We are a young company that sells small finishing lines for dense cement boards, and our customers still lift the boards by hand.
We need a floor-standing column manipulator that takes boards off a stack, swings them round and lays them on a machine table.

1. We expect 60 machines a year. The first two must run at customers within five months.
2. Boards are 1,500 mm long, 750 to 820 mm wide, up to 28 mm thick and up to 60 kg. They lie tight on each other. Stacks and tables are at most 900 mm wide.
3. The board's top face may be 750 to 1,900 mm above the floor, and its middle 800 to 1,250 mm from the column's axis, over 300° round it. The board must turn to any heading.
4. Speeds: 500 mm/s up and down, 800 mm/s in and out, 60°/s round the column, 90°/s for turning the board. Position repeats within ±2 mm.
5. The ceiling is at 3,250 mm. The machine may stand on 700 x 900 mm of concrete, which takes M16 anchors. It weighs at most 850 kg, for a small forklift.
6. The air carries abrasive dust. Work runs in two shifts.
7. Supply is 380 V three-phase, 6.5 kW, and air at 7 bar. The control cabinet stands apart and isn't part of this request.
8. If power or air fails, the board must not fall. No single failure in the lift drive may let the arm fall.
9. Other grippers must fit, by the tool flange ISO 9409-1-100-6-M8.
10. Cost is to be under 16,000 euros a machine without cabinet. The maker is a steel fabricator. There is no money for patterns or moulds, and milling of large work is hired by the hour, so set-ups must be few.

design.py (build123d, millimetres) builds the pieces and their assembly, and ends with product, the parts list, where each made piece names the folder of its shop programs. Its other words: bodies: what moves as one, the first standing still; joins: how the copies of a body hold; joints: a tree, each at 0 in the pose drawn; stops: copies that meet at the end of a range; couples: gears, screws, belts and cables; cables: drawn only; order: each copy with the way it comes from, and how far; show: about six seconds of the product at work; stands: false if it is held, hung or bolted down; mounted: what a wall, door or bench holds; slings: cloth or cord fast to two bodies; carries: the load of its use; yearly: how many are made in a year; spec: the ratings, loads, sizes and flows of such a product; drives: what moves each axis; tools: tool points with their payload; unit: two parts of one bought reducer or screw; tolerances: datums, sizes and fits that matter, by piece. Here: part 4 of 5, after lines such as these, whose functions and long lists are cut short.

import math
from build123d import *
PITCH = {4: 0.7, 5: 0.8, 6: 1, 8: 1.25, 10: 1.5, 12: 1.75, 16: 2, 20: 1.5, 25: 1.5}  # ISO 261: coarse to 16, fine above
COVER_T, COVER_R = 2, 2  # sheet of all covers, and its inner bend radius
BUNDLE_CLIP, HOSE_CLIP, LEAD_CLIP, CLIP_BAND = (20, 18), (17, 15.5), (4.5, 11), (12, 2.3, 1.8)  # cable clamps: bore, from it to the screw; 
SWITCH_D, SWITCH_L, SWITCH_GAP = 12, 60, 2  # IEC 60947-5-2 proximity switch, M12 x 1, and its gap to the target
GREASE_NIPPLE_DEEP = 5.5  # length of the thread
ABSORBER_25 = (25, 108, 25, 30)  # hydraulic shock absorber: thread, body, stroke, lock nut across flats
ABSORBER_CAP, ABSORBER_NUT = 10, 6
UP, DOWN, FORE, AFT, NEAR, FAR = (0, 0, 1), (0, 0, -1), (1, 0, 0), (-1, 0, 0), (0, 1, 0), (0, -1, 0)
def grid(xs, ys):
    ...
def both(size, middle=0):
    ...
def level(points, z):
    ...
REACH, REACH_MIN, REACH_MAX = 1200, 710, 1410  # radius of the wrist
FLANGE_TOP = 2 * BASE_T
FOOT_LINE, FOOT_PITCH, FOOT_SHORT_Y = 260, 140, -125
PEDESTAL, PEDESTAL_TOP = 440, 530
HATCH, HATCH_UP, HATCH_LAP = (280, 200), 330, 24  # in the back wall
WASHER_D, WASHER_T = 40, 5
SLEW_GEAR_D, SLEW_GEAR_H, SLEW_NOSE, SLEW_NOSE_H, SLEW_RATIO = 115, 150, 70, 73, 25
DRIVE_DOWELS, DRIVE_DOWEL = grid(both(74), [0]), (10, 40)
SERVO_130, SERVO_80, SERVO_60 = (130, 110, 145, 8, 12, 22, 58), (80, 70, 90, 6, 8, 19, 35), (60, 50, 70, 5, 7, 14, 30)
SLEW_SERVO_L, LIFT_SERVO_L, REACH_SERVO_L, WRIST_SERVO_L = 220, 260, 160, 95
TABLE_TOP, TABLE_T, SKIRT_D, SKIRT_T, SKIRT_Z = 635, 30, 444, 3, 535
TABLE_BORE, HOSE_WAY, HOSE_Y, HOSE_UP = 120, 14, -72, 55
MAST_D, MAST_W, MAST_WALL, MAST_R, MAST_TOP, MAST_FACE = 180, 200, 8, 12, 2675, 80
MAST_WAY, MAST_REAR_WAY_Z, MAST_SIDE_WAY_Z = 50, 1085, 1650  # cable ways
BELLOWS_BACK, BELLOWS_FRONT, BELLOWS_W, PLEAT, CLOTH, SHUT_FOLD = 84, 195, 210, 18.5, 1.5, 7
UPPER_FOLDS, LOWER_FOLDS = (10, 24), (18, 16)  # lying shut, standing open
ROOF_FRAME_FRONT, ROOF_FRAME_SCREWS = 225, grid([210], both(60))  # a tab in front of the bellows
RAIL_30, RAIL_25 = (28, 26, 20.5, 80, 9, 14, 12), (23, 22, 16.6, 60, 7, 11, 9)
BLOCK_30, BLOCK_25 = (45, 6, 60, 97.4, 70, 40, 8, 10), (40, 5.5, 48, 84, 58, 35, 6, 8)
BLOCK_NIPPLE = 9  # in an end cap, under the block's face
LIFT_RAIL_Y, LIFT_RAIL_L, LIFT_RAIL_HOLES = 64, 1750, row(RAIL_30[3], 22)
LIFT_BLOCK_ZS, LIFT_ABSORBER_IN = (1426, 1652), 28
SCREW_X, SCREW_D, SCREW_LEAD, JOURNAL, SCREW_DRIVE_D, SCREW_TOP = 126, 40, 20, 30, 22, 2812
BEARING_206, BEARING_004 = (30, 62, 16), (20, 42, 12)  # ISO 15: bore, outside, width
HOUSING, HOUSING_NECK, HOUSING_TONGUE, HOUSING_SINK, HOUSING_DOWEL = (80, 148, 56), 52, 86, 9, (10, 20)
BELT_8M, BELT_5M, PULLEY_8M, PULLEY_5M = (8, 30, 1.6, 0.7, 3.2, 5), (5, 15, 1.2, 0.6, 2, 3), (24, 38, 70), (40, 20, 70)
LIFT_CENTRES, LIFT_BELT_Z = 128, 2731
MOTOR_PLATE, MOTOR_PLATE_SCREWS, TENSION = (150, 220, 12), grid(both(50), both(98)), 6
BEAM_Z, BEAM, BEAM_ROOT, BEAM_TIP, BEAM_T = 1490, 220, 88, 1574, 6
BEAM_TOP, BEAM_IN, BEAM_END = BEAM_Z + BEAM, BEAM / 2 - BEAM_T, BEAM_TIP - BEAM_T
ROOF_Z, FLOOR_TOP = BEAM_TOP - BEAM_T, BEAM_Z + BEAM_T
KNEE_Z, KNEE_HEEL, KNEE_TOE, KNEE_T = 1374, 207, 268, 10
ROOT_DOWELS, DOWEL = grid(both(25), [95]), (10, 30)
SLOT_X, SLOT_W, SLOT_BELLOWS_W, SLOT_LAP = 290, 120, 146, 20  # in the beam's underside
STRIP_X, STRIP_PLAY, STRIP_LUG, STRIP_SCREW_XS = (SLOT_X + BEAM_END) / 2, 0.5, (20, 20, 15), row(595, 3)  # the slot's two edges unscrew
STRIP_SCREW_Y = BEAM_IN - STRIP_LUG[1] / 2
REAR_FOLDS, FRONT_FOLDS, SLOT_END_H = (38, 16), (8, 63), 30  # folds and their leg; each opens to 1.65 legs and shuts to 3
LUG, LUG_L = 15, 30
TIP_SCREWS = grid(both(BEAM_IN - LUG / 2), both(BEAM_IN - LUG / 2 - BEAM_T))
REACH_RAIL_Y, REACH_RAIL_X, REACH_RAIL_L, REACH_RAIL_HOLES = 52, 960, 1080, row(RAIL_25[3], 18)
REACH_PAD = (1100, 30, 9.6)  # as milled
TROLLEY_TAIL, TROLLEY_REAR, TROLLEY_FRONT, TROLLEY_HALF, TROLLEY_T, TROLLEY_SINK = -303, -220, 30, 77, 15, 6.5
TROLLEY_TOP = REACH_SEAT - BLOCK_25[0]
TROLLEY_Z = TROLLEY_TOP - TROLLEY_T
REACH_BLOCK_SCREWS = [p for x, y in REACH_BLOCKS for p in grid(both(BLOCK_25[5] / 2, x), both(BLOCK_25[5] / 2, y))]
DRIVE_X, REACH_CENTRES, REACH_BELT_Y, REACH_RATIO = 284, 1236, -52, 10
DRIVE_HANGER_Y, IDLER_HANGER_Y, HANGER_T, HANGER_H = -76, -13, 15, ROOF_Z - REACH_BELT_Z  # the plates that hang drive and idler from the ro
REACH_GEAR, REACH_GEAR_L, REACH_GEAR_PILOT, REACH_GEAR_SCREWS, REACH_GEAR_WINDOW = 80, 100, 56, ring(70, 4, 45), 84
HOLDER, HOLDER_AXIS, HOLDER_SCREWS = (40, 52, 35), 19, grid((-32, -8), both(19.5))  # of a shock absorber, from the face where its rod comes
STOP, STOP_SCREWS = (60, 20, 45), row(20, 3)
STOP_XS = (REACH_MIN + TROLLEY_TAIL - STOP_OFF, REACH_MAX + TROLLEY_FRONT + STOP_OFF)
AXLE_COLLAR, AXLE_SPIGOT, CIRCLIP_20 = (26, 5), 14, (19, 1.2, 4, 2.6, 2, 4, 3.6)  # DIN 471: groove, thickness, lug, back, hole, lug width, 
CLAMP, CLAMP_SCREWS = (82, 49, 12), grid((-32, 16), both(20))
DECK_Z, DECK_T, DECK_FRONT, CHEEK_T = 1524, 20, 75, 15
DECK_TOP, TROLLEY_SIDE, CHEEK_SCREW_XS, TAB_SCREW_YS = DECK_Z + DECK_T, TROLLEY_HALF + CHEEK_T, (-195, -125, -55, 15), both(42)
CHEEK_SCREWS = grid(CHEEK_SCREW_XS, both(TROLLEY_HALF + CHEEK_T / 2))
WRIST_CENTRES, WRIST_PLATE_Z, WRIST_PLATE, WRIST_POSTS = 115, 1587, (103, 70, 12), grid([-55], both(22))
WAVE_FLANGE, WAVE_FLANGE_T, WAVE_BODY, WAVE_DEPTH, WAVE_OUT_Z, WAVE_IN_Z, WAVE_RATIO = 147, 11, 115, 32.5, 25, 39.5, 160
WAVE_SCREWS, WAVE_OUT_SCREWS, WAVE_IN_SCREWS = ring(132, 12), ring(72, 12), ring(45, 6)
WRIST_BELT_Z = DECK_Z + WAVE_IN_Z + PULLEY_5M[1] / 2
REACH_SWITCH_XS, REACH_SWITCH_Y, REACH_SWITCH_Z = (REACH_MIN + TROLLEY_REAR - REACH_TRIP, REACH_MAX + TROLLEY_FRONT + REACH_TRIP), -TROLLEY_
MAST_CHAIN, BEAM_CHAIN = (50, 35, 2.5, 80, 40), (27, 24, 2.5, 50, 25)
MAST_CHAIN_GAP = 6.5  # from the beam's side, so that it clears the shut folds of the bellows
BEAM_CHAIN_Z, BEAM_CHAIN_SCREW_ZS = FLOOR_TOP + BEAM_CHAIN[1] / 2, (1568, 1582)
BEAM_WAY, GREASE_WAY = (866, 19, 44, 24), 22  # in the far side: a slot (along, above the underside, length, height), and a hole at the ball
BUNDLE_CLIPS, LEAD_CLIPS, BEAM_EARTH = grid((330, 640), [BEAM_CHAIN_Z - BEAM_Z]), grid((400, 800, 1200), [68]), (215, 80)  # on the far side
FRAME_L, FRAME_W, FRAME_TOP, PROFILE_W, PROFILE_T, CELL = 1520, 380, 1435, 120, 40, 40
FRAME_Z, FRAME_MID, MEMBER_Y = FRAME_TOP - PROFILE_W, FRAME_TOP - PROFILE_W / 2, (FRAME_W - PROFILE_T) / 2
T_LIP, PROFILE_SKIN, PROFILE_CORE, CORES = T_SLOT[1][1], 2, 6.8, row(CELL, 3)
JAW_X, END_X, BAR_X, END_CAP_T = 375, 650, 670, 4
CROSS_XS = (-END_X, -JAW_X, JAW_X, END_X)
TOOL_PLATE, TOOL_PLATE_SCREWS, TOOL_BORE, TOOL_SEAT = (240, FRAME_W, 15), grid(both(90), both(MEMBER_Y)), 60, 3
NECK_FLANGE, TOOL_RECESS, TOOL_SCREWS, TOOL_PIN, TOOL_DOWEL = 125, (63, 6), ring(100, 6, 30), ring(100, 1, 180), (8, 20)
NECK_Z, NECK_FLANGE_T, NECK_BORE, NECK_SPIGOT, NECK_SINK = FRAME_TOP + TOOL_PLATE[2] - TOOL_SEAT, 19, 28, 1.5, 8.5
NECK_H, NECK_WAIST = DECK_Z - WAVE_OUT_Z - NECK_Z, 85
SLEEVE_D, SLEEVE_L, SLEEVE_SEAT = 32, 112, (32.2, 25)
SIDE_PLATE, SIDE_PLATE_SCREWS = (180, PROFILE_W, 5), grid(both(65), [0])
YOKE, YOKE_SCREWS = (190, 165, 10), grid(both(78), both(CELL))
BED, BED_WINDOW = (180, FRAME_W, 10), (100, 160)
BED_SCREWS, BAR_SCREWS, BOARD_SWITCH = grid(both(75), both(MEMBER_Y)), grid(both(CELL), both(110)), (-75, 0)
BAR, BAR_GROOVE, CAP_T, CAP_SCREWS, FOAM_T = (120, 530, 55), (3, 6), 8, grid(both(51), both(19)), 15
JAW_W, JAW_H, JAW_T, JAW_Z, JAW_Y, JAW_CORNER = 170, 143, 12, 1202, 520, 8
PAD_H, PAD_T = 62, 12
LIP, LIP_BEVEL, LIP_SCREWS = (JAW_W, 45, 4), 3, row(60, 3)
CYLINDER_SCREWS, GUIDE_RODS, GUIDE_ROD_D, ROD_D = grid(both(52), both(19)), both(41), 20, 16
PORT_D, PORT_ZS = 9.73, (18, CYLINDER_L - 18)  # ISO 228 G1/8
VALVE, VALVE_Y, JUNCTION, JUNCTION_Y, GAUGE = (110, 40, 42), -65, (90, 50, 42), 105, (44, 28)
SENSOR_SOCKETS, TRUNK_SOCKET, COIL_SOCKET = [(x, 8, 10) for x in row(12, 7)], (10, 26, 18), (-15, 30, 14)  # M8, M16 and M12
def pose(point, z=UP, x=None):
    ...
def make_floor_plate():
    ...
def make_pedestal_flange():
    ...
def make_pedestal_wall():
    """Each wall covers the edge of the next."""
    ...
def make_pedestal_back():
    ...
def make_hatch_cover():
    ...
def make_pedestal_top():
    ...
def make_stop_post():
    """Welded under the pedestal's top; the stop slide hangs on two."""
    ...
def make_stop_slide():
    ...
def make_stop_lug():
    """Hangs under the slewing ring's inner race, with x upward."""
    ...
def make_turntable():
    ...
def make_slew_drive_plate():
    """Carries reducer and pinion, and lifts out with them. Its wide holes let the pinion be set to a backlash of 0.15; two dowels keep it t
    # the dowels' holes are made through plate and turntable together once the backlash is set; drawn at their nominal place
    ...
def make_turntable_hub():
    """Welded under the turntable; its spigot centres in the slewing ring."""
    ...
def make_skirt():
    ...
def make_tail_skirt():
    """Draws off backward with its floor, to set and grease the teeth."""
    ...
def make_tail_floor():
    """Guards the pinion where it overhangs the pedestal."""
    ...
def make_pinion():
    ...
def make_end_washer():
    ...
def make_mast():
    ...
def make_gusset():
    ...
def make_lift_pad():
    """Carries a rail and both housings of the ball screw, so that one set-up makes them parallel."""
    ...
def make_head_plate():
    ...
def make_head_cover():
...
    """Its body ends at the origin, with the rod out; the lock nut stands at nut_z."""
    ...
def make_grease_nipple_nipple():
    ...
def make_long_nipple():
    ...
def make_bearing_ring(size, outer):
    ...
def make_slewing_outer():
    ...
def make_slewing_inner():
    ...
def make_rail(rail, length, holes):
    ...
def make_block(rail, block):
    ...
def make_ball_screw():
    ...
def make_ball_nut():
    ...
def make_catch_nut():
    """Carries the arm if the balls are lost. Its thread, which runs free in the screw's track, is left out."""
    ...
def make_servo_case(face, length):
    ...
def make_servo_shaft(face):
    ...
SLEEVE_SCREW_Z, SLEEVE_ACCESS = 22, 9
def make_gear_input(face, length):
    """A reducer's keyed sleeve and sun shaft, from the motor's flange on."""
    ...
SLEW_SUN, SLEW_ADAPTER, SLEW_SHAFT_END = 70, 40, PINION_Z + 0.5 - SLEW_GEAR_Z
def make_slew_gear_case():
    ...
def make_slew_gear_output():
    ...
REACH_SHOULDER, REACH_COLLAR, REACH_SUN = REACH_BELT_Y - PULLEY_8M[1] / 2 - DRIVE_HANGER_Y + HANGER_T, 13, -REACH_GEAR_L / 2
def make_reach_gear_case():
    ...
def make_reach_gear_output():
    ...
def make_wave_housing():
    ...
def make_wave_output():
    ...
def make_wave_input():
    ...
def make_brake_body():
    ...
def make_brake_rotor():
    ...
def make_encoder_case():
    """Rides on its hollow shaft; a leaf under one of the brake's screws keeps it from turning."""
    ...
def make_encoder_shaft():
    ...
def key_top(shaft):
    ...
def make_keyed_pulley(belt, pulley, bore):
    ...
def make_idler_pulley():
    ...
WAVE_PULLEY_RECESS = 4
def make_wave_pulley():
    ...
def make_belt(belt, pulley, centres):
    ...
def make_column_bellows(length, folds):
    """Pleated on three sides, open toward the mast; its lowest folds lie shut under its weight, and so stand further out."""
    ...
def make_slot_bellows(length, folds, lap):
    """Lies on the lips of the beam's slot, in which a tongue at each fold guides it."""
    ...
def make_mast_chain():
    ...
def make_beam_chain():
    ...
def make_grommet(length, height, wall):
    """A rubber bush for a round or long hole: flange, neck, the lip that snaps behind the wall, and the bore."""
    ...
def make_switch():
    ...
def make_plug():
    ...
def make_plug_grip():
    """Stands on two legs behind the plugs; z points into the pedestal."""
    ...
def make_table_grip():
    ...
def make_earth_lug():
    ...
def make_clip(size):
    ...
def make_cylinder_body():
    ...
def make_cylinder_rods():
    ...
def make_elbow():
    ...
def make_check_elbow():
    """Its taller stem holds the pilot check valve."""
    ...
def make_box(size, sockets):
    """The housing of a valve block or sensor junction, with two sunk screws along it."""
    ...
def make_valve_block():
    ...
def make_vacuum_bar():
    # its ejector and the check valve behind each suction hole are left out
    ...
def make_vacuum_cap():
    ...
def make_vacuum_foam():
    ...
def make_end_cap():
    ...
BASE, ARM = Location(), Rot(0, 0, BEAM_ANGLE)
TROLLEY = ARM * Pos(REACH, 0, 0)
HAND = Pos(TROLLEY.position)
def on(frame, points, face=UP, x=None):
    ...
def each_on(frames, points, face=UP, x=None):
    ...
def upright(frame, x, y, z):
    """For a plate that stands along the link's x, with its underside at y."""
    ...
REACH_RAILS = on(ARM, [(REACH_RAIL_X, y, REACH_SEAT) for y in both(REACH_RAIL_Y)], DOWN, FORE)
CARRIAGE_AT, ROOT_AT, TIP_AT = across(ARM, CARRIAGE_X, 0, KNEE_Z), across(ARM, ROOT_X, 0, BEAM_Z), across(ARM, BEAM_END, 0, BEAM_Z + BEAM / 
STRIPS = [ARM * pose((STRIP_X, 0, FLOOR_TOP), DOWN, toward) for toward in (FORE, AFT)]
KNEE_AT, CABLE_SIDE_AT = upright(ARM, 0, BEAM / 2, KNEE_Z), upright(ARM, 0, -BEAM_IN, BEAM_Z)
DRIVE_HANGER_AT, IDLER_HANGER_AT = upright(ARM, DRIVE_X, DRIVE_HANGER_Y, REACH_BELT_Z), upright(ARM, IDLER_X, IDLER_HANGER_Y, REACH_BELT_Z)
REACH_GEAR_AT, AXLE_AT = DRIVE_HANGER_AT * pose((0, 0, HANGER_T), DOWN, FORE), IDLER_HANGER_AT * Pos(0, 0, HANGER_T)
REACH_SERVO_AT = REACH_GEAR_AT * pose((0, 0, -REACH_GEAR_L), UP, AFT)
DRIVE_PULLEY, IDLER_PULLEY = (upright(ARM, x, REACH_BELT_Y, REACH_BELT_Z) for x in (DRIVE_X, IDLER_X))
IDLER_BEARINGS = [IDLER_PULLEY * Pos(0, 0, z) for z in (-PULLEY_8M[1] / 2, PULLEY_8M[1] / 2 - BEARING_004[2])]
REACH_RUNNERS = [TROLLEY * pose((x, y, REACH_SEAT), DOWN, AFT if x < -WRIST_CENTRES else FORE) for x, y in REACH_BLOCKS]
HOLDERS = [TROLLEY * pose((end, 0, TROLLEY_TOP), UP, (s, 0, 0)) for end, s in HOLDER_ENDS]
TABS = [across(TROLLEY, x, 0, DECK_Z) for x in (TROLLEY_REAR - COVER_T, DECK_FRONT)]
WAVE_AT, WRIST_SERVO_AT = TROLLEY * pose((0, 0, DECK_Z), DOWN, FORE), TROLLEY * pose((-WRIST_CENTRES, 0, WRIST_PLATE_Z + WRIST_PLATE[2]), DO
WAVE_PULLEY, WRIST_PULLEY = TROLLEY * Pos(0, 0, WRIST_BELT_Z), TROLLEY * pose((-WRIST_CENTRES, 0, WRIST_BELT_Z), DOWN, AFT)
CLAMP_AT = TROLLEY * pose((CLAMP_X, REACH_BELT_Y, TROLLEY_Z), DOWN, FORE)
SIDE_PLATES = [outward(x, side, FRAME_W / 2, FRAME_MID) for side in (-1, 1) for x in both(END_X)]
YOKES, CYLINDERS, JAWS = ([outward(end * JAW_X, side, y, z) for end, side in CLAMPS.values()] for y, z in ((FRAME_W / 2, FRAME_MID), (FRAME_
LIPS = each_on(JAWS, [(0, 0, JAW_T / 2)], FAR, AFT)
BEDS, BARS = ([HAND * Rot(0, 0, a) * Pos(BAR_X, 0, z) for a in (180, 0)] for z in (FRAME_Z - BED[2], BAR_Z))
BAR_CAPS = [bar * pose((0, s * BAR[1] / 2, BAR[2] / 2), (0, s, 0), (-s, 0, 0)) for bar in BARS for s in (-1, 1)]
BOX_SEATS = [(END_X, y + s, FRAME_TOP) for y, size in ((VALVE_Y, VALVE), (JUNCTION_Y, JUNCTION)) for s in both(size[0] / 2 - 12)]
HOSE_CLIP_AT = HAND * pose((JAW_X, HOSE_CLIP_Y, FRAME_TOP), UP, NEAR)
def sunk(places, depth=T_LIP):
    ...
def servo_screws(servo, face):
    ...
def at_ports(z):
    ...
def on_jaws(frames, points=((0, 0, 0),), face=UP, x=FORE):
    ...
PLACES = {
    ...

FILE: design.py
    "Beam roof": {"beam": [ARM * Pos(0, 0, ROOF_Z)]},
    "Beam side": {"beam": [upright(ARM, 0, BEAM / 2, BEAM_Z)]},
    "Beam cable side": {"beam": [CABLE_SIDE_AT]},
    "Chain cable grommet": {"beam": [CABLE_SIDE_AT * Pos(*BEAM_WAY[:2], BEAM_T)]},
    "Beam floor": {"beam": [ARM * Pos(0, 0, BEAM_Z)]},
    "Slot strip": {"beam": STRIPS},
    "Strip lug": {"beam": each_on(STRIPS, [(x, STRIP_SCREW_Y, 0) for x in STRIP_SCREW_XS], DOWN, FORE)},
    "Strip screw": {"beam": each_on(STRIPS, [(x, STRIP_SCREW_Y, BEAM_T) for x in STRIP_SCREW_XS])},
    "Reach pad": {"beam": sunk(REACH_RAILS, REACH_PAD[2])},
    "Corner lug": {"beam": on(TIP_AT, level(TIP_SCREWS, -LUG_L), UP, FORE)},
    "Tip plate": {"beam": [TIP_AT]},
    "Tip screw": {"beam": on(TIP_AT, level(TIP_SCREWS, BEAM_T))},
    "Tension screw": {"beam": on(TIP_AT, [(*TENSIONER, BEAM_T)])},
    "Tracking screw": {"beam": on(TIP_AT, [(*TRACKER, BEAM_T)])},
    "Roof frame": {"beam": [ARM * Pos(0, 0, BEAM_TOP)]},
    "Roof frame screw": {"beam": on(ARM, level(ROOF_FRAME_SCREWS, BEAM_TOP + COVER_T))},
    "Side chain screw": {"beam": on(CABLE_SIDE_AT, level(MAST_CHAIN_SCREWS, BEAM_T + MAST_CHAIN_GAP + MAST_CHAIN[2]))},
    "Beam chain screw": {"beam": on(CABLE_SIDE_AT, level(BEAM_CHAIN_SCREWS, BEAM_T))},
    "Bundle clip": {"beam": on(CABLE_SIDE_AT, level(BUNDLE_CLIPS, BEAM_T), UP, NEAR)},
    "Reach switch": {"beam": on(ARM, [(x, REACH_SWITCH_Y, REACH_SWITCH_Z) for x in REACH_SWITCH_XS], FAR)},
    "Reach rail": {"beam": REACH_RAILS},
    "Reach rail screw": {"beam": each_on(REACH_RAILS, [(x, 0, RAIL_25[1] - RAIL_25[6]) for x in REACH_RAIL_HOLES])},
    "Rail stop": {"beam": [ARM * Pos(x, 0, ROOF_Z - STOP[2]) for x in STOP_XS]},
    "Rail stop screw": {"beam": on(ARM, level(STOP_ROOF_SCREWS, BEAM_TOP))},
    "Drive hanger": {"beam": [DRIVE_HANGER_AT]},
    "Idler hanger": {"beam": [IDLER_HANGER_AT]},
    "Hanger screw": {"beam": on(ARM, level(DRIVE_ROOF_SCREWS + IDLER_ROOF_SCREWS, BEAM_TOP))},
    "Reach reducer case": {"beam": [REACH_GEAR_AT]},
    "Reach reducer screw": {"beam": on(REACH_GEAR_AT, level(REACH_GEAR_SCREWS, HANGER_T))},
    "Reach servo": {"beam": [REACH_SERVO_AT]},
    "Reach servo screw": {"beam": servo_screws(REACH_SERVO_AT, SERVO_80)},
    "Reach servo shaft": {"reach rotor": [REACH_SERVO_AT]},
    "Reach reducer input": {"reach rotor": [REACH_SERVO_AT]},
    "Reach reducer output": {"reach pulley": [REACH_GEAR_AT]},
    "Idler axle": {"beam": [AXLE_AT]},
    "Axle screw": {"beam": on(IDLER_HANGER_AT, [(0, 0, -WASHER_T)], DOWN)},
    "Idler bearing inner": {"beam": IDLER_BEARINGS},
    "Axle circlip": {"beam": [AXLE_AT * Pos(0, 0, AXLE_CLIP_Z)]},
    "Idler bearing outer": {"idler": IDLER_BEARINGS},
    "Idler pulley": {"idler": [IDLER_PULLEY]},
    "Reach block": {"trolley": REACH_RUNNERS},
    "Trolley top": {"trolley": [TROLLEY * Pos(0, 0, TROLLEY_Z)]},
    "Reach block screw": {"trolley": on(TROLLEY, level(REACH_BLOCK_SCREWS, TROLLEY_Z + TROLLEY_SINK), DOWN)},
    "Absorber holder": {"trolley": HOLDERS},
    "Holder screw": {"trolley": each_on(HOLDERS, level(HOLDER_SCREWS, HOLDER[2]))},
    "Reach absorber": {"trolley": each_on(HOLDERS, [(0, 0, HOLDER_AXIS)], FORE, UP)},
    "Belt clamp": {"trolley": [CLAMP_AT]},
    "Belt clamp screw": {"trolley": on(CLAMP_AT, level(CLAMP_SCREWS, CLAMP[2]))},
    "Trolley deck": {"trolley": [TROLLEY * Pos(0, 0, DECK_Z)]},
    "Trolley cheek": {"trolley": [upright(TROLLEY, 0, y, DECK_TOP) for y in (-TROLLEY_HALF, TROLLEY_SIDE)]},
    "Cheek screw": {"trolley": on(TROLLEY, level(CHEEK_SCREWS, DECK_Z + TROLLEY_SINK), DOWN) + on(TROLLEY, level(CHEEK_SCREWS, TROLLEY_TOP))},
    "Bellows tab": {"trolley": TABS},
    "Tab screw": {"trolley": on(TABS[0], [(y, DECK_T / 2, 0) for y in TAB_SCREW_YS], DOWN) + on(TABS[1], [(y, DECK_T / 2, COVER_T) for y in TAB_SCREW_YS])},
    "Trolley chain screw": {"trolley": on(TROLLEY, [(TROLLEY_REAR - BEAM_CHAIN[2], -TROLLEY_HALF - CHEEK_T / 2, z) for z in BEAM_CHAIN_SCREW_ZS], AFT)},
    "Wrist reducer housing": {"trolley": [WAVE_AT]},
    "Wrist reducer screw": {"trolley": on(WAVE_AT, level(WAVE_SCREWS, WAVE_FLANGE_T))},
    "Wrist motor plate": {"trolley": [TROLLEY * Pos(-WRIST_CENTRES, 0, WRIST_PLATE_Z)]},
    "Wrist post": {"trolley": on(TROLLEY, level(WRIST_POST_SCREWS, DECK_TOP))},
    "Wrist post screw": {"trolley": on(TROLLEY, level(WRIST_POST_SCREWS, DECK_Z), DOWN)},
    "Wrist servo": {"trolley": [WRIST_SERVO_AT]},
    "Wrist servo screw": {"trolley": servo_screws(WRIST_SERVO_AT, SERVO_60)},
    "Wrist belt": {"trolley": [TROLLEY * Pos(-WRIST_CENTRES, 0, WRIST_BELT_Z)]},
    "Wrist servo shaft": {"wrist rotor": [WRIST_SERVO_AT]},
    "Wrist pulley": {"wrist rotor": [WRIST_PULLEY]},
    "Wrist reducer input": {"wave generator": [WAVE_AT]},
    "Hollow pulley": {"wave generator": [WAVE_PULLEY]},
    "Hollow pulley screw": {"wave generator": on(WAVE_PULLEY, level(WAVE_IN_SCREWS, PULLEY_5M[1] / 2 - WAVE_PULLEY_RECESS))},
    "Wrist reducer output": {"hand": on(HAND, [(0, 0, DECK_Z)], DOWN, FORE)},
    "Wrist neck": {"hand": [HAND * Pos(0, 0, NECK_Z)]},
    "Cable sleeve": {"hand": [HAND * Pos(0, 0, NECK_Z + NECK_H + NECK_SPIGOT - SLEEVE_SEAT[1])]},
    "Neck screw": {"hand": on(HAND, level(WAVE_OUT_SCREWS, NECK_Z + NECK_SINK), DOWN)},
    "Tool plate": {"hand": [HAND * Pos(0, 0, FRAME_TOP)]},
    "Tool dowel": {"hand": on(HAND, level(TOOL_PIN, FRAME_TOP))},
    "Tool screw": {"hand": on(HAND, level(TOOL_SCREWS, FRAME_TOP), DOWN)},
    "Tool plate screw": {"hand": on(HAND, level(TOOL_PLATE_SCREWS, FRAME_TOP + TOOL_PLATE[2]))},
    "Long member": {"hand": on(HAND, [(-FRAME_L / 2, y, FRAME_MID) for y in both(MEMBER_Y)], FORE, NEAR)},
    "Cross member": {"hand": [upright(HAND, x, FRAME_W / 2 - PROFILE_T, FRAME_MID) for x in CROSS_XS]},
    "End cap": {"hand": [HAND * pose((s * FRAME_L / 2, y, FRAME_MID), (s, 0, 0), NEAR) for s in (-1, 1) for y in both(MEMBER_Y)]},
    "Side plate": {"hand": SIDE_PLATES},
    "Side plate screw": {"hand": each_on(SIDE_PLATES, level(SIDE_PLATE_SCREWS, SIDE_PLATE[2]))},
    "Member screw": {"hand": each_on(SIDE_PLATES, level(grid([0], CORES), SIDE_PLATE[2]))},
    "Cylinder plate": {"hand": [place * pose((0, 0, YOKE[2]), DOWN, AFT) for place in YOKES]},
    "Cylinder plate screw": {"hand": each_on(YOKES, level(YOKE_SCREWS, YOKE[2]))},
    "Long member screw": {"hand": each_on(YOKES, level(grid([0], CORES), YOKE[2]))},

    "Frame nut": {"hand": sunk(each_on(SIDE_PLATES, level(SIDE_PLATE_SCREWS, 0), UP, FORE) + each_on(YOKES, level(YOKE_SCREWS, 0), UP, FORE) + on(HAND, level(TOOL_PLATE_SCREWS, FRAME_TOP), UP, FORE) + each_on(BEDS, level(BED_SCREWS, BED[2]), DOWN, FORE))},
    "Clamp cylinder": {"hand": CYLINDERS},
    "Cylinder screw": {"hand": each_on(CYLINDERS, level(CYLINDER_SCREWS, -YOKE[2]), DOWN)},
    "Air elbow": {"hand": at_ports(PORT_ZS[0])},
    "Check elbow": {"hand": at_ports(PORT_ZS[1])},  # the port that shuts the jaw
    "Bed plate": {"hand": BEDS},
    "Bed screw": {"hand": each_on(BEDS, level(BED_SCREWS, 0), DOWN)},
    "Bar screw": {"hand": each_on(BEDS, level(BAR_SCREWS, BED[2]))},
    "Vacuum bar": {"hand": BARS},
    "Vacuum foam": {"hand": sunk(BARS, FOAM_T)},
    "Vacuum cap": {"hand": BAR_CAPS},
    "Vacuum cap screw": {"hand": each_on(BAR_CAPS, level(CAP_SCREWS, CAP_T))},
    "Jaw lip": on_jaws(LIPS),
    "Lip screw": on_jaws(LIPS, [(x, 0, LIP[2]) for x in LIP_SCREWS]),
    "Board switch": {"hand": on(BEDS[1], [(*BOARD_SWITCH, -30)])},
    "Valve block": {"hand": on(HAND, [(END_X, VALVE_Y, FRAME_TOP)], UP, NEAR)},
    "Sensor junction": {"hand": on(HAND, [(END_X, JUNCTION_Y, FRAME_TOP)], UP, NEAR)},
    "Box screw": {"hand": sunk(on(HAND, BOX_SEATS), -10)},
    "Box nut": {"hand": sunk(on(HAND, BOX_SEATS, UP, FAR) + on(HOSE_CLIP_AT, [(HOSE_CLIP[1], 0, 0)], UP, FORE))},
    "Hose clip": {"hand": [HOSE_CLIP_AT]},
    "Hose clip screw": {"hand": on(HOSE_CLIP_AT, [(HOSE_CLIP[1], 0, CLIP_BAND[2])])},
    "Cylinder rods": on_jaws(CYLINDERS),
    "Moving jaw": on_jaws(JAWS),
    "Jaw screw": on_jaws(JAWS, level(JAW_SCREWS, JAW_T)),
    "Moving pad": on_jaws(JAWS, [(0, 1 + PAD_H / 2, 0)], DOWN),
}


def copies(name, piece):
    return [place * piece for places in PLACES[name].values() for place in places]


if __name__ == "__main__":
    assembly = Compound(children=[
        *copies("Column bellows lower", make_column_bellows(KNEE_Z - TABLE_TOP - 2 * COVER_T, LOWER_FOLDS)),  # Column bellows lower
        *copies("Column bellows upper", make_column_bellows(MAST_TOP - BEAM_TOP - 2 * COVER_T, UPPER_FOLDS)),  # Column bellows upper
        *copies("Cable chain mast", make_mast_chain()),  # Cable chain mast
        *copies("Cable chain beam", make_beam_chain()),  # Cable chain beam
        *copies("Beam slot bellows rear", make_slot_bellows(REACH + TROLLEY_REAR - COVER_T - SLOT_X + SLOT_LAP, REAR_FOLDS, SLOT_LAP)),  # Beam slot bellows rear
        *copies("Beam slot bellows front", make_slot_bellows(BEAM_END - REACH - DECK_FRONT - COVER_T, FRONT_FOLDS, CLOTH)),  # Beam slot bellows front
        *copies("Reach belt", make_belt(BELT_8M, PULLEY_8M, REACH_CENTRES)),  # Reach belt
        *copies("Floor plate", make_floor_plate()),  # Floor plate
        *copies("Pedestal flange", make_pedestal_flange()),  # Pedestal flange
        *copies("Pedestal wall", make_pedestal_wall()),  # Pedestal wall
        *copies("Pedestal back", make_pedestal_back()),  # Pedestal back
        *copies("Pedestal top", make_pedestal_top()),  # Pedestal top
        *copies("Hatch cover", make_hatch_cover()),  # Hatch cover
        *copies("Hatch screw", make_button_screw(6, 10)),  # Hatch screw
        *copies("Power plug", make_plug()),  # Power plug
        *copies("Signal plug", make_plug()),  # Signal plug
        *copies("Plug screw", make_cap_screw(4, 12)),  # Plug screw
        *copies("Plug cable grip", make_plug_grip()),  # Plug cable grip
        *copies("Plug grip screw", make_button_screw(5, 20)),  # Plug grip screw
        *copies("Earth lug", make_earth_lug()),  # Earth lug
        *copies("Earth screw", make_button_screw(5, 8)),  # Earth screw
        *copies("Slew switch", make_switch()),  # Slew switch
        *copies("Switch nut", make_nut(SWITCH_D)),  # Switch nut
        *copies("Foot bolt", make_hex_bolt(16, 80)),  # Foot bolt
        *copies("Foot nut", make_nut(16)),  # Foot nut
        *copies("Foot screw", make_cap_screw(16, 35)),  # Foot screw
        *copies("Anchor", make_anchor()),  # Anchor
        *copies("Slewing ring outer", make_slewing_outer()),  # Slewing ring outer
        *copies("Outer ring screw", make_cap_screw(12, 50)),  # Outer ring screw
        *copies("Stop post", make_stop_post()),  # Stop post
        *copies("Post screw", make_flat_screw(8, 20)),  # Post screw
        *copies("Stop slide", make_stop_slide()),  # Stop slide
        *copies("Buffer", make_buffer()),  # Buffer
        *copies("Slewing ring inner", make_slewing_inner()),  # Slewing ring inner
        *copies("Inner ring screw", make_cap_screw(12, 65)),  # Inner ring screw
        *copies("Stop lug", make_stop_lug()),  # Stop lug
        *copies("Lug bolt", make_cap_screw(12, 90)),  # Lug bolt
        *copies("Grease nipple", make_grease_nipple_nipple()),  # Grease nipple
        *copies("Turntable", make_turntable()),  # Turntable
        *copies("Turntable hub", make_turntable_hub()),  # Turntable hub
        *copies("Skirt", make_skirt()),  # Skirt
        *copies("Tail skirt", make_tail_skirt()),  # Tail skirt
        *copies("Tail floor", make_tail_floor()),  # Tail floor
        *copies("Tail screw", make_button_screw(5, 10)),  # Tail screw
        *copies("Lead clip", make_clip(LEAD_CLIP)),  # Lead clip
        *copies("Clip screw", make_button_screw(5, 8)),  # Clip screw
        *copies("Table cable grip", make_table_grip()),  # Table cable grip
        *copies("Table grip screw", make_cap_screw(5, 20)),  # Table grip screw
        *copies("Mast", make_mast()),  # Mast
        *copies("Gusset", make_gusset()),  # Gusset
        *copies("Lift pad", make_lift_pad()),  # Lift pad
        *copies("Head plate", make_head_plate()),  # Head plate
        *copies("Cover cleat", make_cover_cleat()),  # Cover cleat
        *copies("Rear cover", make_rear_cover()),  # Rear cover
        *copies("Rear cover side", make_rear_cover_side()),  # Rear cover side
        *copies("Rear cover screw", make_button_screw(5, 8)),  # Rear cover screw
        *copies("Mast grommet", make_grommet(MAST_WAY, MAST_WAY, MAST_WALL)),  # Mast grommet
        *copies("Hose grommet", make_grommet(HOSE_WAY, HOSE_WAY, COVER_T)),  # Hose grommet
        *copies("Brake grommet", make_grommet(HOSE_WAY, HOSE_WAY, MOTOR_PLATE[2])),  # Brake grommet
        *copies("Head cover", make_head_cover()),  # Head cover
        *copies("Head cover side", make_head_cover_side()),  # Head cover side
        *copies("Head cover screw", make_button_screw(5, 10)),  # Head cover screw
        *copies("Bellows frame", make_bellows_frame()),  # Bellows frame
        *copies("Frame screw", make_button_screw(5, 10)),  # Frame screw
        *copies("Slew reducer case", make_slew_gear_case()),  # Slew reducer case
        *copies("Slew reducer screw", make_cap_screw(10, 25)),  # Slew reducer screw
        *copies("Slew drive plate", make_slew_drive_plate()),  # Slew drive plate
        *copies("Drive plate washer", make_washer()),  # Drive plate washer
        *copies("Drive plate screw", make_cap_screw(10, 35)),  # Drive plate screw
        *copies("Drive plate dowel", make_dowel(*DRIVE_DOWEL)),  # Drive plate dowel
        *copies("Slew reducer output", make_slew_gear_output()),  # Slew reducer output
        *copies("Pinion", make_pinion()),  # Pinion
        *copies("End washer", make_end_washer()),  # End washer
        *copies("Pinion screw", make_flat_screw(8, 20)),  # Pinion screw
        *copies("Slew reducer input", make_gear_input(SERVO_130, SLEW_GEAR_H - SLEW_SUN - 0.5)),  # Slew reducer input
        *copies("Sleeve screw", make_set_screw(5)),  # Sleeve screw
        *copies("Slew servo shaft", make_servo_shaft(SERVO_130)),  # Slew servo shaft
        *copies("Slew servo", make_servo_case(SERVO_130, SLEW_SERVO_L)),  # Slew servo
        *copies("Slew servo screw", make_cap_screw(8, 25)),  # Slew servo screw
        *copies("Lift switch", make_switch()),  # Lift switch
        *copies("Lift rail", make_rail(RAIL_30, LIFT_RAIL_L, LIFT_RAIL_HOLES)),  # Lift rail
        *copies("Lift rail screw", make_cap_screw(8, 25)),  # Lift rail screw
        *copies("Screw housing", make_screw_housing()),  # Screw housing
        *copies("Housing dowel", make_dowel(*HOUSING_DOWEL)),  # Housing dowel
        *copies("Housing screw", make_cap_screw(8, 75)),  # Housing screw
        *copies("Bearing cap", make_bearing_cap()),  # Bearing cap
        *copies("Bearing cap screw", make_flat_screw(6, 20)),  # Bearing cap screw
        *copies("Thrust bearing outer", make_bearing_ring(BEARING_206, True)),  # Thrust bearing outer
        *copies("Thrust bearing inner", make_bearing_ring(BEARING_206, False)),  # Thrust bearing inner
        *copies("Ball screw", make_ball_screw()),  # Ball screw
        *copies("Screw shim", make_screw_shim()),  # Screw shim
        *copies("Lock nut", make_lock_nut()),  # Lock nut
        *copies("Pulley", make_keyed_pulley(BELT_8M, PULLEY_8M, SCREW_DRIVE_D)),  # Pulley
        *copies("Pulley set screw", make_set_screw(10)),  # Pulley set screw
        *copies("Brake rotor", make_brake_rotor()),  # Brake rotor
        *copies("Lift servo shaft", make_servo_shaft(SERVO_130)),  # Lift servo shaft
        *copies("Lift servo", make_servo_case(SERVO_130, LIFT_SERVO_L)),  # Lift servo
        *copies("Lift servo screw", make_cap_screw(8, 25)),  # Lift servo screw
        *copies("Lift motor plate", make_lift_motor_plate()),  # Lift motor plate
        *copies("Motor plate screw", make_cap_screw(8, 25)),  # Motor plate screw
        *copies("Lift belt", make_belt(BELT_8M, PULLEY_8M, LIFT_CENTRES)),  # Lift belt
        *copies("Brake post", make_brake_post()),  # Brake post
        *copies("Brake bridge", make_brake_bridge()),  # Brake bridge
        *copies("Bridge screw", make_cap_screw(8, 100)),  # Bridge screw
        *copies("Brake", make_brake_body()),  # Brake
        *copies("Brake screw", make_cap_screw(4, 45)),  # Brake screw
        *copies("Screw encoder", make_encoder_case()),  # Screw encoder
        *copies("Screw encoder shaft", make_encoder_shaft()),  # Screw encoder shaft
        *copies("Mast chain screw", make_button_screw(6, 25)),  # Mast chain screw
        *copies("Lift block", make_block(RAIL_30, BLOCK_30)),  # Lift block
        *copies("Carriage plate", make_carriage_plate()),  # Carriage plate
        *copies("Riser", make_riser()),  # Riser
        *copies("Lift absorber", make_absorber(ABSORBER_25, LIFT_ABSORBER_IN - ABSORBER_25[1])),  # Lift absorber
        *copies("Knee cheek", make_knee_cheek()),  # Knee cheek
        *copies("Knee cover", make_knee_cover()),  # Knee cover
        *copies("Knee cover screw", make_button_screw(5, 10)),  # Knee cover screw
        *copies("Lift block screw", make_cap_screw(8, 50)),  # Lift block screw
        *copies("Ball nut", make_ball_nut()),  # Ball nut
        *copies("Catch nut", make_catch_nut()),  # Catch nut
        *copies("Nut bracket", make_nut_bracket()),  # Nut bracket
        *copies("Ball nut screw", make_cap_screw(8, 50)),  # Ball nut screw
        *copies("Ball nut nipple", make_long_nipple()),  # Ball nut nipple
        *copies("Bracket screw", make_cap_screw(12, 25)),  # Bracket screw
        *copies("Root dowel", make_dowel(*DOWEL)),  # Root dowel
        *copies("Root plate", make_root_plate()),  # Root plate
        *copies("Root screw", make_cap_screw(12, 35)),  # Root screw
        *copies("Beam roof", make_beam_roof()),  # Beam roof
        *copies("Beam side", make_beam_side()),  # Beam side
        *copies("Beam cable side", make_beam_cable_side()),  # Beam cable side
        *copies("Chain cable grommet", make_grommet(*BEAM_WAY[2:], BEAM_T)),  # Chain cable grommet
        *copies("Beam floor", make_beam_floor()),  # Beam floor
        *copies("Slot strip", make_slot_strip()),  # Slot strip
        *copies("Strip lug", make_strip_lug()),  # Strip lug
        *copies("Strip screw", make_flat_screw(6, 16)),  # Strip screw
        *copies("Reach pad", make_reach_pad()),  # Reach pad
        *copies("Corner lug", make_corner_lug()),  # Corner lug
        *copies("Tip plate", make_tip_plate()),  # Tip plate
        *copies("Tip screw", make_flat_screw(6, 16)),  # Tip screw
        *copies("Tension screw", make_button_screw(8, 30)),  # Tension screw
        *copies("Tracking screw", make_button_screw(8, 60)),  # Tracking screw
        *copies("Roof frame", make_roof_frame()),  # Roof frame
        *copies("Roof frame screw", make_button_screw(5, 8)),  # Roof frame screw
        *copies("Side chain screw", make_button_screw(6, 16)),  # Side chain screw
        *copies("Beam chain screw", make_cap_screw(4, 10)),  # Beam chain screw
        *copies("Bundle clip", make_clip(BUNDLE_CLIP)),  # Bundle clip
        *copies("Reach switch", make_switch()),  # Reach switch
        *copies("Reach rail", make_rail(RAIL_25, REACH_RAIL_L, REACH_RAIL_HOLES)),  # Reach rail
        *copies("Reach rail screw", make_cap_screw(6, 20)),  # Reach rail screw
        *copies("Rail stop", make_rail_stop()),  # Rail stop
        *copies("Rail stop screw", make_button_screw(8, 20)),  # Rail stop screw
        *copies("Drive hanger", make_drive_hanger()),  # Drive hanger
        *copies("Idler hanger", make_idler_hanger()),  # Idler hanger
        *copies("Hanger screw", make_button_screw(8, 20)),  # Hanger screw
        *copies("Reach reducer case", make_reach_gear_case()),  # Reach reducer case
        *copies("Reach reducer screw", make_button_screw(6, 25)),  # Reach reducer screw
        *copies("Reach servo", make_servo_case(SERVO_80, REACH_SERVO_L)),  # Reach servo
        *copies("Reach servo screw", make_cap_screw(6, 20)),  # Reach servo screw
        *copies("Reach servo shaft", make_servo_shaft(SERVO_80)),  # Reach servo shaft
        *copies("Reach reducer input", make_gear_input(SERVO_80, REACH_GEAR_L + REACH_SUN - 0.5)),  # Reach reducer input
        *copies("Reach reducer output", make_reach_gear_output()),  # Reach reducer output
        *copies("Idler axle", make_idler_axle()),  # Idler axle
        *copies("Axle screw", make_flat_screw(8, 20)),  # Axle screw
        *copies("Idler bearing inner", make_bearing_ring(BEARING_004, False)),  # Idler bearing inner
        *copies("Axle circlip", make_circlip(CIRCLIP_20)),  # Axle circlip
        *copies("Idler bearing outer", make_bearing_ring(BEARING_004, True)),  # Idler bearing outer
        *copies("Idler pulley", make_idler_pulley()),  # Idler pulley
        *copies("Reach block", make_block(RAIL_25, BLOCK_25)),  # Reach block
        *copies("Trolley top", make_trolley_top()),  # Trolley top
        *copies("Reach block screw", make_cap_screw(6, 16)),  # Reach block screw
        *copies("Absorber holder", make_absorber_holder()),  # Absorber holder
        *copies("Holder screw", make_cap_screw(6, 50)),  # Holder screw
        *copies("Reach absorber", make_absorber(ABSORBER_25, -HOLDER[0] - ABSORBER_NUT)),  # Reach absorber
        *copies("Belt clamp", make_belt_clamp()),  # Belt clamp
        *copies("Belt clamp screw", make_cap_screw(5, 25)),  # Belt clamp screw
        *copies("Trolley deck", make_trolley_deck()),  # Trolley deck
        *copies("Trolley cheek", make_trolley_cheek()),  # Trolley cheek
        *copies("Cheek screw", make_cap_screw(6, 30)),  # Cheek screw
        *copies("Bellows tab", make_bellows_tab()),  # Bellows tab
        *copies("Tab screw", make_button_screw(5, 10)),  # Tab screw
        *copies("Trolley chain screw", make_button_screw(5, 12)),  # Trolley chain screw
        *copies("Wrist reducer housing", make_wave_housing()),  # Wrist reducer housing
        *copies("Wrist reducer screw", make_cap_screw(5, 25)),  # Wrist reducer screw
        *copies("Wrist motor plate", make_wrist_motor_plate()),  # Wrist motor plate
        *copies("Wrist post", make_wrist_post()),  # Wrist post
        *copies("Wrist post screw", make_cap_screw(8, 75)),  # Wrist post screw
        *copies("Wrist servo", make_servo_case(SERVO_60, WRIST_SERVO_L)),  # Wrist servo
        *copies("Wrist servo screw", make_cap_screw(5, 16)),  # Wrist servo screw
        *copies("Wrist belt", make_belt(BELT_5M, PULLEY_5M, WRIST_CENTRES)),  # Wrist belt
        *copies("Wrist servo shaft", make_servo_shaft(SERVO_60)),  # Wrist servo shaft
        *copies("Wrist pulley", make_keyed_pulley(BELT_5M, PULLEY_5M, SERVO_60[5])),  # Wrist pulley
        *copies("Wrist reducer input", make_wave_input()),  # Wrist reducer input
        *copies("Hollow pulley", make_wave_pulley()),  # Hollow pulley
        *copies("Hollow pulley screw", make_cap_screw(4, 20)),  # Hollow pulley screw
        *copies("Wrist reducer output", make_wave_output()),  # Wrist reducer output
        *copies("Wrist neck", make_wrist_neck()),  # Wrist neck
        *copies("Cable sleeve", make_cable_sleeve()),  # Cable sleeve
        *copies("Neck screw", make_cap_screw(5, 50)),  # Neck screw
        *copies("Tool plate", make_tool_plate()),  # Tool plate
        *copies("Tool dowel", make_dowel(*TOOL_DOWEL)),  # Tool dowel
        *copies("Tool screw", make_cap_screw(8, 30)),  # Tool screw
        *copies("Tool plate screw", make_cap_screw(8, 25)),  # Tool plate screw
        *copies("Long member", make_long_member()),  # Long member
        *copies("Cross member", make_cross_member()),  # Cross member
        *copies("End cap", make_end_cap()),  # End cap
        *copies("Side plate", make_side_plate()),  # Side plate
        *copies("Side plate screw", make_button_screw(8, 16)),  # Side plate screw
        *copies("Member screw", make_cap_screw(8, 65)),  # Member screw
        *copies("Cylinder plate", make_cylinder_plate()),  # Cylinder plate
        *copies("Cylinder plate screw", make_button_screw(8, 20)),  # Cylinder plate screw
        *copies("Long member screw", make_cap_screw(8, 70)),  # Long member screw
        *copies("Frame nut", make_slot_nut(8)),  # Frame nut
        *copies("Clamp cylinder", make_cylinder_body()),  # Clamp cylinder
        *copies("Cylinder screw", make_flat_screw(8, 25)),  # Cylinder screw
        *copies("Air elbow", make_elbow()),  # Air elbow
        *copies("Check elbow", make_check_elbow()),  # Check elbow
        *copies("Bed plate", make_bed_plate()),  # Bed plate
        *copies("Bed screw", make_cap_screw(8, 20)),  # Bed screw
        *copies("Bar screw", make_flat_screw(8, 20)),  # Bar screw
        *copies("Vacuum bar", make_vacuum_bar()),  # Vacuum bar
        *copies("Vacuum foam", make_vacuum_foam()),  # Vacuum foam
        *copies("Vacuum cap", make_vacuum_cap()),  # Vacuum cap
        *copies("Vacuum cap screw", make_button_screw(5, 16)),  # Vacuum cap screw
        *copies("Jaw lip", make_jaw_lip()),  # Jaw lip
        *copies("Lip screw", make_cap_screw(6, 16)),  # Lip screw
        *copies("Board switch", make_switch()),  # Board switch
        *copies("Valve block", make_valve_block()),  # Valve block
        *copies("Sensor junction", make_box(JUNCTION, [*SENSOR_SOCKETS, TRUNK_SOCKET, COIL_SOCKET])),  # Sensor junction
        *copies("Box screw", make_cap_screw(5, 20)),  # Box screw
        *copies("Box nut", make_slot_nut(5)),  # Box nut
        *copies("Hose clip", make_clip(HOSE_CLIP)),  # Hose clip
        *copies("Hose clip screw", make_button_screw(5, 12)),  # Hose clip screw
        *copies("Cylinder rods", make_cylinder_rods()),  # Cylinder rods
        *copies("Moving jaw", make_moving_jaw()),  # Moving jaw
        *copies("Jaw screw", make_cap_screw(8, 20)),  # Jaw screw
        *copies("Moving pad", make_moving_pad()),  # Moving pad
    ])


# ================================================================ words for the parts list
S235, DC01, C45, ALLOY, EXTRUSION, NBR = "mild steel S235", "steel DC01", "steel C45", "aluminium 6061-T6", "aluminium 6063-T6", "rubber NBR"
ORANGE, BLACK, BLACKENED, ANODISED, ZINC = "#ea6a38 paint", "black plastic", "blackened steel", "anodised aluminium", "zinc steel"
SLEW_SERVO = "AC servo motor, frame 130, 380 V 2.3 kW, 15 N m at 1500 rpm, with holding brake of 8 N m and multi-turn absolute encoder"
LIFT_SERVO = "AC servo motor, frame 130, 380 V 3 kW, 14.3 N m at 2000 rpm, with holding brake of 16 N m and multi-turn absolute encoder"
REACH_SERVO = "AC servo motor, frame 80, 220 V 750 W, 2.39 N m at 3000 rpm, with holding brake and multi-turn absolute encoder"
WRIST_SERVO = "AC servo motor, frame 60, 220 V 400 W, 1.27 N m at 3000 rpm, high inertia, with multi-turn absolute encoder"
SLEW_REDUCER = "planetary reducer 115, 25 to 1, 260 N m, long output bearing"
REACH_REDUCER = "planetary reducer 80, 10 to 1, 50 N m"
WRIST_REDUCER = "strain wave reducer, hollow unit 32, 160 to 1, 137 N m, short hollow shaft of 36"
SLEWING_RING = "four-point slewing bearing 200 x 366 x 56, lip seals, outer gear module 3, 120 teeth"
LIFT_GUIDE, REACH_GUIDE = "profile rail and carriage 30, standard, 1750 long, 38.7 kN", "profile rail and carriage 25, standard, 1080 long, 26.5 kN"
BALL_SCREW = "ball screw, nut and catch nut 40 x 20, thread 1934 long, both ends machined for fixed bearings, keyed drive end"
THRUST_BEARING = "angular contact ball bearing 7206, sealed, for pairs, preload 300 N"
BRAKE = "spring-applied servo holding brake 18 N m, 24 V 22 W, bore 22"
ENCODER = "incremental encoder 40, blind hollow shaft 12, with torque arm, 24 V 0.1 A, 1024 pulses, 5000 rpm"
CYLINDER = "guided air cylinder 40 x 125, guide rods 20 in four ball bushes, magnetic piston, with two reed switches, pulls 630 N at 6 bar"
VACUUM_BAR = "foam vacuum area gripper 546 x 120, with ejector for 6 bar, check valves and vacuum switch 24 V, holds 650 N"


def made(folder, material, finish, **more):
    return {"folder": folder, "material": material, "finish": finish, **more}


def standard(name, finish=BLACKENED):
    return {"bought": name, "finish": finish}


def bought(name, material, finish, grams, **more):
    return {"bought": name, "material": material, "finish": finish, "grams": grams, **more}


def tapped(size, points, depth, face=UP, pitch=None):
    return [{"male": False, "d": size, "pitch": pitch or PITCH[size], "from": list(p), "to": [a - depth * n for a, n in zip(p, face)]} for p in points]


def stud(size, z0, z1, pitch=None):
    return [{"male": True, "d": size, "pitch": pitch or PITCH[size], "from": [0, 0, z0], "to": [0, 0, z1]}]


def cloth(name, grams):
    return bought(name, "fabric", "#26272a fabric", grams, flexible=True)


def belt(name, grams):
    return bought(name, "rubber", "black rubber", grams, flexible=True)


def grommet(size, grams):
    return bought(f"flanged rubber grommet {size}", "rubber", "black rubber", grams)


def keyed_pulley(name, material, grams, bore):
    return bought(name, material, BLACKENED if material == "steel" else "aluminium", grams, threads=tapped(5, [(26, 0, 0)], 26 - key_top(bore), FORE))


def sleeve_thread(face):
    return tapped(5, [(0, face[5] / 2 + 6, SLEEVE_SCREW_Z)], 6, NEAR)


def slot_nut(size):
    return bought(f"T-slot nut for profile, slot 8, M{size}, drop-in with ball, steel", "mild steel", ZINC, 13, threads=tapped(size, [(0, 0, 1.2)], 7.6))


def absorber(size, joules, grams):
    thread, body, stroke, _ = size
    return bought(f"hydraulic shock absorber M{thread} x 1.5, stroke {stroke}, {joules} J, with cap and lock nut", "steel", BLACKENED, grams, threads=stud(thread, 0, -body))


def block_threads(block):
    return tapped(block[6], level(grid(both(block[5] / 2), both(block[5] / 2)), block[0]), block[7]) + tapped(6, [(block[3] / 2, 0, block[0] - BLOCK_NIPPLE)], GREASE_NIPPLE_DEEP + 2, FORE)


SWITCH = bought("inductive proximity switch M12 x 1, flush, 4 mm on all metals, 24 V, normally closed", "brass", "nickel", 25, threads=stud(SWITCH_D, 1, SWITCH_L - 12, 1))
BODY_OF = {f"{name}-{k + 1}": body for name, at in PLACES.items() for k, body in enumerate(b for b, places in at.items() for _ in places)}
PLACE_OF = {f"{name}-{k + 1}": place for name, at in PLACES.items() for k, place in enumerate(p for places in at.values() for p in places)}


def every(name, first=1, last=None):
    return [copy for copy in BODY_OF if copy.rpartition("-")[0] == name][first - 1:last]


WALL_COPIES = ["Pedestal back-1", *every("Pedestal wall")]


def spot(frame, point=(0, 0, 0)):
    return [round(v, 3) for v in (frame * Pos(point)).position]


def way(frame, direction):
    return [round(v, 6) + 0.0 for v in (frame * Pos(direction)).position - frame.position]


def joined(kind, firsts, seconds):
    return [[a, b, kind] for a in firsts for b in seconds]


def paired(kind, firsts, seconds):
    return [[a, b, kind] for a, b in zip(firsts, seconds)]


def hinge(name, carrier, body, frame, **more):
    return {"name": name, "type": "hinge", "on": carrier, "moves": body, "at": spot(frame), "axis": way(frame, UP), **more}


def slide(name, carrier, body, frame, direction, travel):
    return {"name": name, "type": "slide", "on": carrier, "moves": body, "at": spot(frame), "axis": way(frame, direction), "range": travel}


def put(what, direction=UP, travel=100, frame=ARM):
    return [{"put": every(what) if isinstance(what, str) else what, "from": way(frame, direction), "travel": travel}]


def along(what, *moves, frame=ARM):
    """Pieces that come by several straight moves, given from their place outward."""
    return [{"put": what, "path": [way(frame, move) for move in moves]}]


def fasten(what, travel=110):
    """Screws, nuts and the like, each along its own axis."""
    batches = {}
    for copy in every(what) if isinstance(what, str) else what:
        batches.setdefault(tuple(way(PLACE_OF[copy], UP)), []).append(copy)
    return [{"put": batch, "from": list(direction), "travel": travel} for direction, batch in batches.items()]


def lay(what, how):
    return [{"put": [copy], "in_place": how} for copy in what]


def group(name, first, steps):
    return [{"group": name, "steps": [{"put": first}, *steps]}]


def through_hatch(what, first):
    """Small pieces inside the pedestal, one at a time: off their seat, level with the hatch, and out through it."""
    steps = []
    for copy in what:
        x, _, z = PLACE_OF[copy].position + Vector(first)
        steps += along([copy], first, (-x, 0, FLANGE_TOP + HATCH_UP - z), (0, PEDESTAL, 0), frame=BASE)
    return steps


def round_pedestal(what):
    """Side by side: off their seats, and out from under the turntable."""
    sides = {}
    for copy in every(what):
        x, y, _ = PLACE_OF[copy].position
        sides.setdefault((0, y, 0) if abs(y) == FOOT_LINE else (x, 0, 0), []).append(copy)
    return [step for out, batch in sides.items() for step in along(batch, (0, 0, 110), out, frame=BASE)]


def bar_steps(k):
    return [*group(f"bar {k}", [f"Vacuum bar-{k}", f"Vacuum foam-{k}", *every("Vacuum cap", 2 * k - 1, 2 * k)], [
        *fasten(every("Vacuum cap screw", 8 * k - 7, 8 * k)), *put([f"Bed plate-{k}"]), *fasten(every("Bar screw", 4 * k - 3, 4 * k))]),
        *put([f"@bar {k}"], DOWN, 200), *fasten(every("Bed screw", 4 * k - 3, 4 * k))]

def clamp_steps(k):
    frame = CYLINDERS[k - 1]
    return [*group(f"clamp {k}", [f"Cylinder plate-{k}"], [
        *put([f"Clamp cylinder-{k}", f"Cylinder rods-{k}"], UP, 100, frame), *fasten(every("Cylinder screw", 4 * k - 3, 4 * k)),
        *put([f"Moving jaw-{k}"], UP, 100, frame), *fasten(every("Jaw screw", 4 * k - 3, 4 * k)), *put([f"Moving pad-{k}"], DOWN), *put([f"Jaw lip-{k}"], DOWN), *fasten(every("Lip screw", 3 * k - 2, 3 * k))]),
        *put([f"@clamp {k}"], UP, 100, frame)]


def riser_steps(k):
    return [*group(f"riser {k}", [f"Riser-{k}"], fasten([f"Lift absorber-{k}"], 40)), *put([f"@riser {k}"], FORE)]


# All screws go in with medium thread-locking compound, but for the earth screws, whose seats are left bare of paint.
ORDER = [
    {"put": ["Floor plate-1"]},
    *group("post", ["Pedestal flange-1"], [  # built on trestles, so that the driver comes from below through the flange
        *fasten("Pedestal back"), *[step for copy in every("Pedestal wall") for step in put([copy], UP, 500)],
        *group("pedestal top", ["Pedestal top-1"], put("Stop post", DOWN)), *put(["@pedestal top"]),
        *put("Slew switch"), *fasten(every("Switch nut", 1, 2), 520), *through_hatch(every("Earth lug", 1, 2) + every("Earth screw", 1, 2), (0, -60, 0)),
        *group("ring", ["Slewing ring outer-1", "Slewing ring inner-1"], fasten(every("Grease nipple", 1, 2), 40)), *put(["@ring"]), *fasten("Outer ring screw"),
        *group("column", ["Turntable-1"], [
            *put("Turntable hub", DOWN), *put("Mast"), *put(every("Gusset", 1, 2), NEAR, 150), *put(every("Gusset", 3), FAR, 150), *put("Lift pad", FORE), *put("Head plate"),
            *put("Cover cleat"), *put("Skirt", DOWN),
            *fasten(every("Earth lug", 3, 4)), *fasten(every("Earth screw", 3, 4)), *fasten(["Lead clip-1"]), *fasten(["Clip screw-1"]), *put("Table cable grip", DOWN), *fasten("Table grip screw"),
            *put("Lift switch", FORE), *fasten(every("Switch nut", 3, 4))]),
        *put(["@column"], UP, 150), *fasten("Inner ring screw", 620), *put("Stop lug", DOWN, 560), *fasten("Lug bolt", 620),
        *group("stop slide", ["Stop slide-1"], fasten("Buffer", 30)), *put(["@stop slide"], DOWN, 520), *fasten(every("End washer", 3), 480), *fasten("Post screw", 480),
        *along(["Plug cable grip-1"], (0, -40, 0), (0, 0, -220), frame=BASE), *fasten("Plug grip screw")]),
    *put(["@post"]), *fasten("Foot screw"), *round_pedestal("Foot nut"), *round_pedestal("Foot bolt"), *fasten("Anchor"),
    *group("slew drive", ["Slew drive plate-1"], [
        *put(["Slew reducer case-1", "Slew reducer input-1", "Slew reducer output-1"], UP, 200), *fasten("Slew reducer screw"),
        *put("Pinion", DOWN), *put(["End washer-1"], DOWN), *fasten("Pinion screw")]),
    *put(["@slew drive"], UP, 200), *[step for name in ("Drive plate washer", "Drive plate screw") for k, s in enumerate(both(150)) for step in along(every(name)[k::2], (0, 0, 45), (0, s, 0))], *fasten("Drive plate dowel", 220),
    *group("tail", ["Tail skirt-1"], put("Tail floor", DOWN)), *put(["@tail"], AFT, 150), *fasten("Tail screw"),
    *put(["Slew servo-1", "Slew servo shaft-1"]), *fasten("Slew servo screw", 250), *fasten(["Sleeve screw-1"], 80),
    *put("Lift rail", FORE), *fasten("Lift rail screw"),
    *along(every("Lift block")[::2], (0, 0, -715), (150, 0, 0)), *along(every("Lift block")[1::2], (0, 0, 935), (150, 0, 0)), *fasten(every("Grease nipple", 3, 6), 30), *fasten("Housing dowel"),
    *group("lift screw", ["Ball screw-1", "Ball nut-1"], [
        *put("Nut bracket", UP, 1350), *put("Catch nut", DOWN, 900), *fasten("Ball nut screw"), *put(["Screw housing-2"], UP, 280),
        *[step for k in (1, 2) for step in put([f"Thrust bearing outer-{k}", f"Thrust bearing inner-{k}"], UP, 250)], *fasten(["Lock nut-1"], 230), *put(["Bearing cap-1"], UP, 230), *fasten(every("Bearing cap screw", 1, 4), 230),
        *put("Screw shim", DOWN), *put(["Screw housing-1"], DOWN),
        *[step for k in (3, 4) for step in put([f"Thrust bearing outer-{k}", f"Thrust bearing inner-{k}"], DOWN)], *put(["Bearing cap-2"], DOWN), *fasten(every("Bearing cap screw", 5)), *fasten(["Lock nut-2"])]),
    # the lower lock nut stays half a turn loose until both housings are screwed down on their dowels; a hook spanner then tightens it from the front
    *put(["@lift screw"], FORE, 200), *fasten("Housing screw"), *[step for k in (1, 2, 3, 4) for step in riser_steps(k)],
    *group("carriage", ["Carriage plate-1"], put("Root dowel", FORE)), *put(["@carriage"], FORE, 200), *fasten("Lift block screw"), *fasten("Bracket screw"),
    *group("lift motor", ["Lift motor plate-1"], [*put(["Lift servo-1", "Lift servo shaft-1"], DOWN), *fasten("Lift servo screw", 300)]),
    *put(["@lift motor"], UP, 400), *fasten("Motor plate screw"), *put(every("Pulley", 1, 2), UP, 150), *fasten(every("Pulley set screw", 1, 2), 30), *lay(["Lift belt-1"], "wound"),
    *put("Brake post"), *put("Brake bridge"), *fasten("Bridge screw"), *put(["Brake-1", "Brake rotor-1"]), *fasten(every("Brake screw")[::2]),
    *put(["Screw encoder-1", "Screw encoder shaft-1"]), *fasten(["Brake screw-2"]), *fasten(["Sleeve screw-3"], 60),
    *group("beam", ["Beam roof-1"], [
        *put("Reach pad", DOWN), *put("Root plate", DOWN), *put("Beam side", NEAR), *put("Beam cable side", FAR), *put("Knee cheek", DOWN), *put("Beam floor", FORE, 1400), *put("Strip lug", DOWN), *put("Corner lug", FORE),
        *put("Reach rail", DOWN, 260), *fasten("Reach rail screw", 260)]),
    *put(["@beam"], FORE, 250), *fasten("Root screw", 40), *fasten("Ball nut nipple"),  # the upper root screws are tightened through the open underside, 70 from its end
    *group("reach drive", ["Drive hanger-1"], [
        *put(["Reach reducer case-1", "Reach reducer input-1", "Reach reducer output-1"], FAR), *fasten("Reach reducer screw"), *put(["Pulley-3"], NEAR), *fasten(["Pulley set screw-3"], 30)]),
    *along(["@reach drive"], (0, 90, 0), (115, 0, 0), (0, 0, -300)), *fasten(every("Hanger screw", 1, 3)),
    *put(["Reach servo-1", "Reach servo shaft-1"], FAR), *fasten("Reach servo screw", 180), *fasten(["Sleeve screw-2"], 60),
    *along(["Rail stop-1"], (30, 0, 0), (0, 0, -260)), *fasten(every("Rail stop screw", 1, 3)),
    *group("trolley", ["Trolley deck-1"], [
        *put(["Wrist reducer housing-1", "Wrist reducer input-1", "Wrist reducer output-1"], DOWN), *fasten("Wrist reducer screw"), *put("Hollow pulley"), *fasten("Hollow pulley screw"), *put("Wrist post"),
        *group("wrist motor", ["Wrist motor plate-1"], [*put(["Wrist servo-1", "Wrist servo shaft-1"]), *fasten("Wrist servo screw"), *put("Wrist pulley", DOWN), *fasten(["Pulley set screw-4"], 40)]),
        *put(["@wrist motor"], UP, 150), *fasten("Wrist post screw"), *lay(["Wrist belt-1"], "wound"), *put("Trolley cheek"), *fasten(every("Cheek screw", 1, 8)),
        *group("trolley top", ["Trolley top-1"], [
            *put("Reach block"), *fasten("Reach block screw"), *fasten(every("Grease nipple", 7), 30), *put("Absorber holder"), *fasten("Holder screw"), *put(["Reach absorber-1"], FORE, 90), *put(["Reach absorber-2"], AFT, 90)]),
        *put(["@trolley top"]), *fasten(every("Cheek screw", 9)), *put(["Bellows tab-1"], AFT), *put(["Bellows tab-2"], FORE), *fasten("Tab screw")]),
    *put(["@trolley"], FORE, 740), *put(["Rail stop-2"], FORE), *fasten(every("Rail stop screw", 4)),
    *group("idler", ["Idler hanger-1"], [
        *put("Idler axle", FAR), *put(["End washer-2"], NEAR), *fasten("Axle screw"),
        *group("idler wheel", ["Idler pulley-1"], [*put(["Idler bearing outer-1", "Idler bearing inner-1"], NEAR), *put(["Idler bearing outer-2", "Idler bearing inner-2"], FAR)]),
        *put(["@idler wheel"], FAR), *put("Axle circlip", FAR)]),
    *put(["@idler"], FORE, 150), *fasten(every("Hanger screw", 4)), *lay(["Reach belt-1"], "threaded"), *along(["Belt clamp-1"], (0, 0, -25), (-15, 70, 0), (0, 0, -150)), *fasten("Belt clamp screw", 180),
    *lay(["Cable chain beam-1"], "threaded"), *fasten("Beam chain screw"), *fasten("Trolley chain screw", 30), *put("Reach switch", FAR), *fasten(every("Switch nut", 5, 6)),
    *put("Slot strip", DOWN), *fasten("Strip screw"), *lay(["Beam slot bellows rear-1", "Beam slot bellows front-1"], "threaded"), *put("Tip plate", FORE), *fasten("Tip screw"), *fasten("Tension screw"), *fasten("Tracking screw"),
    *group("neck", ["Wrist neck-1"], put("Cable sleeve")), *put(["@neck"], DOWN, 160), *fasten("Neck screw"),
    *group("gripper", ["Long member-1"], [
        *put(every("Cross member", 1, 2), NEAR, 100, HAND),
        *group("clip seat", ["Cross member-3"], put(["Box nut-5"], NEAR, 320, HAND)), *group("valve seat", ["Cross member-4"], put(every("Box nut", 1, 4), NEAR, 320, HAND)),
        *put(["@clip seat"], NEAR, 100, HAND), *put(["@valve seat"], NEAR, 100, HAND), *put(["Long member-2"], NEAR, 100, HAND), *put("Frame nut", FORE, 1600, HAND),
        *fasten("Side plate"), *fasten("Side plate screw"), *fasten("Member screw"),
        *[step for k in (1, 2, 3, 4) for step in clamp_steps(k)], *fasten("Cylinder plate screw", 30), *fasten("Long member screw"), *fasten("Air elbow"), *fasten("Check elbow"), *bar_steps(1), *bar_steps(2),
        *fasten("End cap"), *put("Board switch", DOWN), *fasten(["Switch nut-7"], 150), *put("Tool plate"), *fasten("Tool plate screw"), *put("Tool dowel"),
        *put(["Valve block-1", "Sensor junction-1"]), *fasten("Box screw"), *fasten("Hose clip"), *fasten("Hose clip screw")]),
    *put(["@gripper"], DOWN, 200), *fasten("Tool screw", 200),
    *fasten("Mast grommet", 15), *fasten("Chain cable grommet"), *put("Cable chain mast", FAR), *fasten("Mast chain screw"), *fasten("Side chain screw"),
    *fasten("Bundle clip"), *fasten(every("Lead clip", 2)), *fasten(every("Clip screw", 2)), *fasten(["Earth lug-5"]), *fasten(["Earth screw-5"]), *fasten("Brake grommet", 30),
    *put("Knee cover", FORE, 200), *fasten("Knee cover screw"), *put("Bellows frame", FORE, 150), *along(["Roof frame-1"], (0, 0, 20), (150, 0, 0)), *fasten("Frame screw", 30), *fasten("Roof frame screw", 30),
    *put(["Column bellows lower-1", "Column bellows upper-1"], FORE, 150),
    *group("head cover", ["Head cover-1"], [*put(["Head cover side-1"], FAR), *put(["Head cover side-2"], NEAR)]), *put(["@head cover"], UP, 300), *fasten("Head cover screw"),
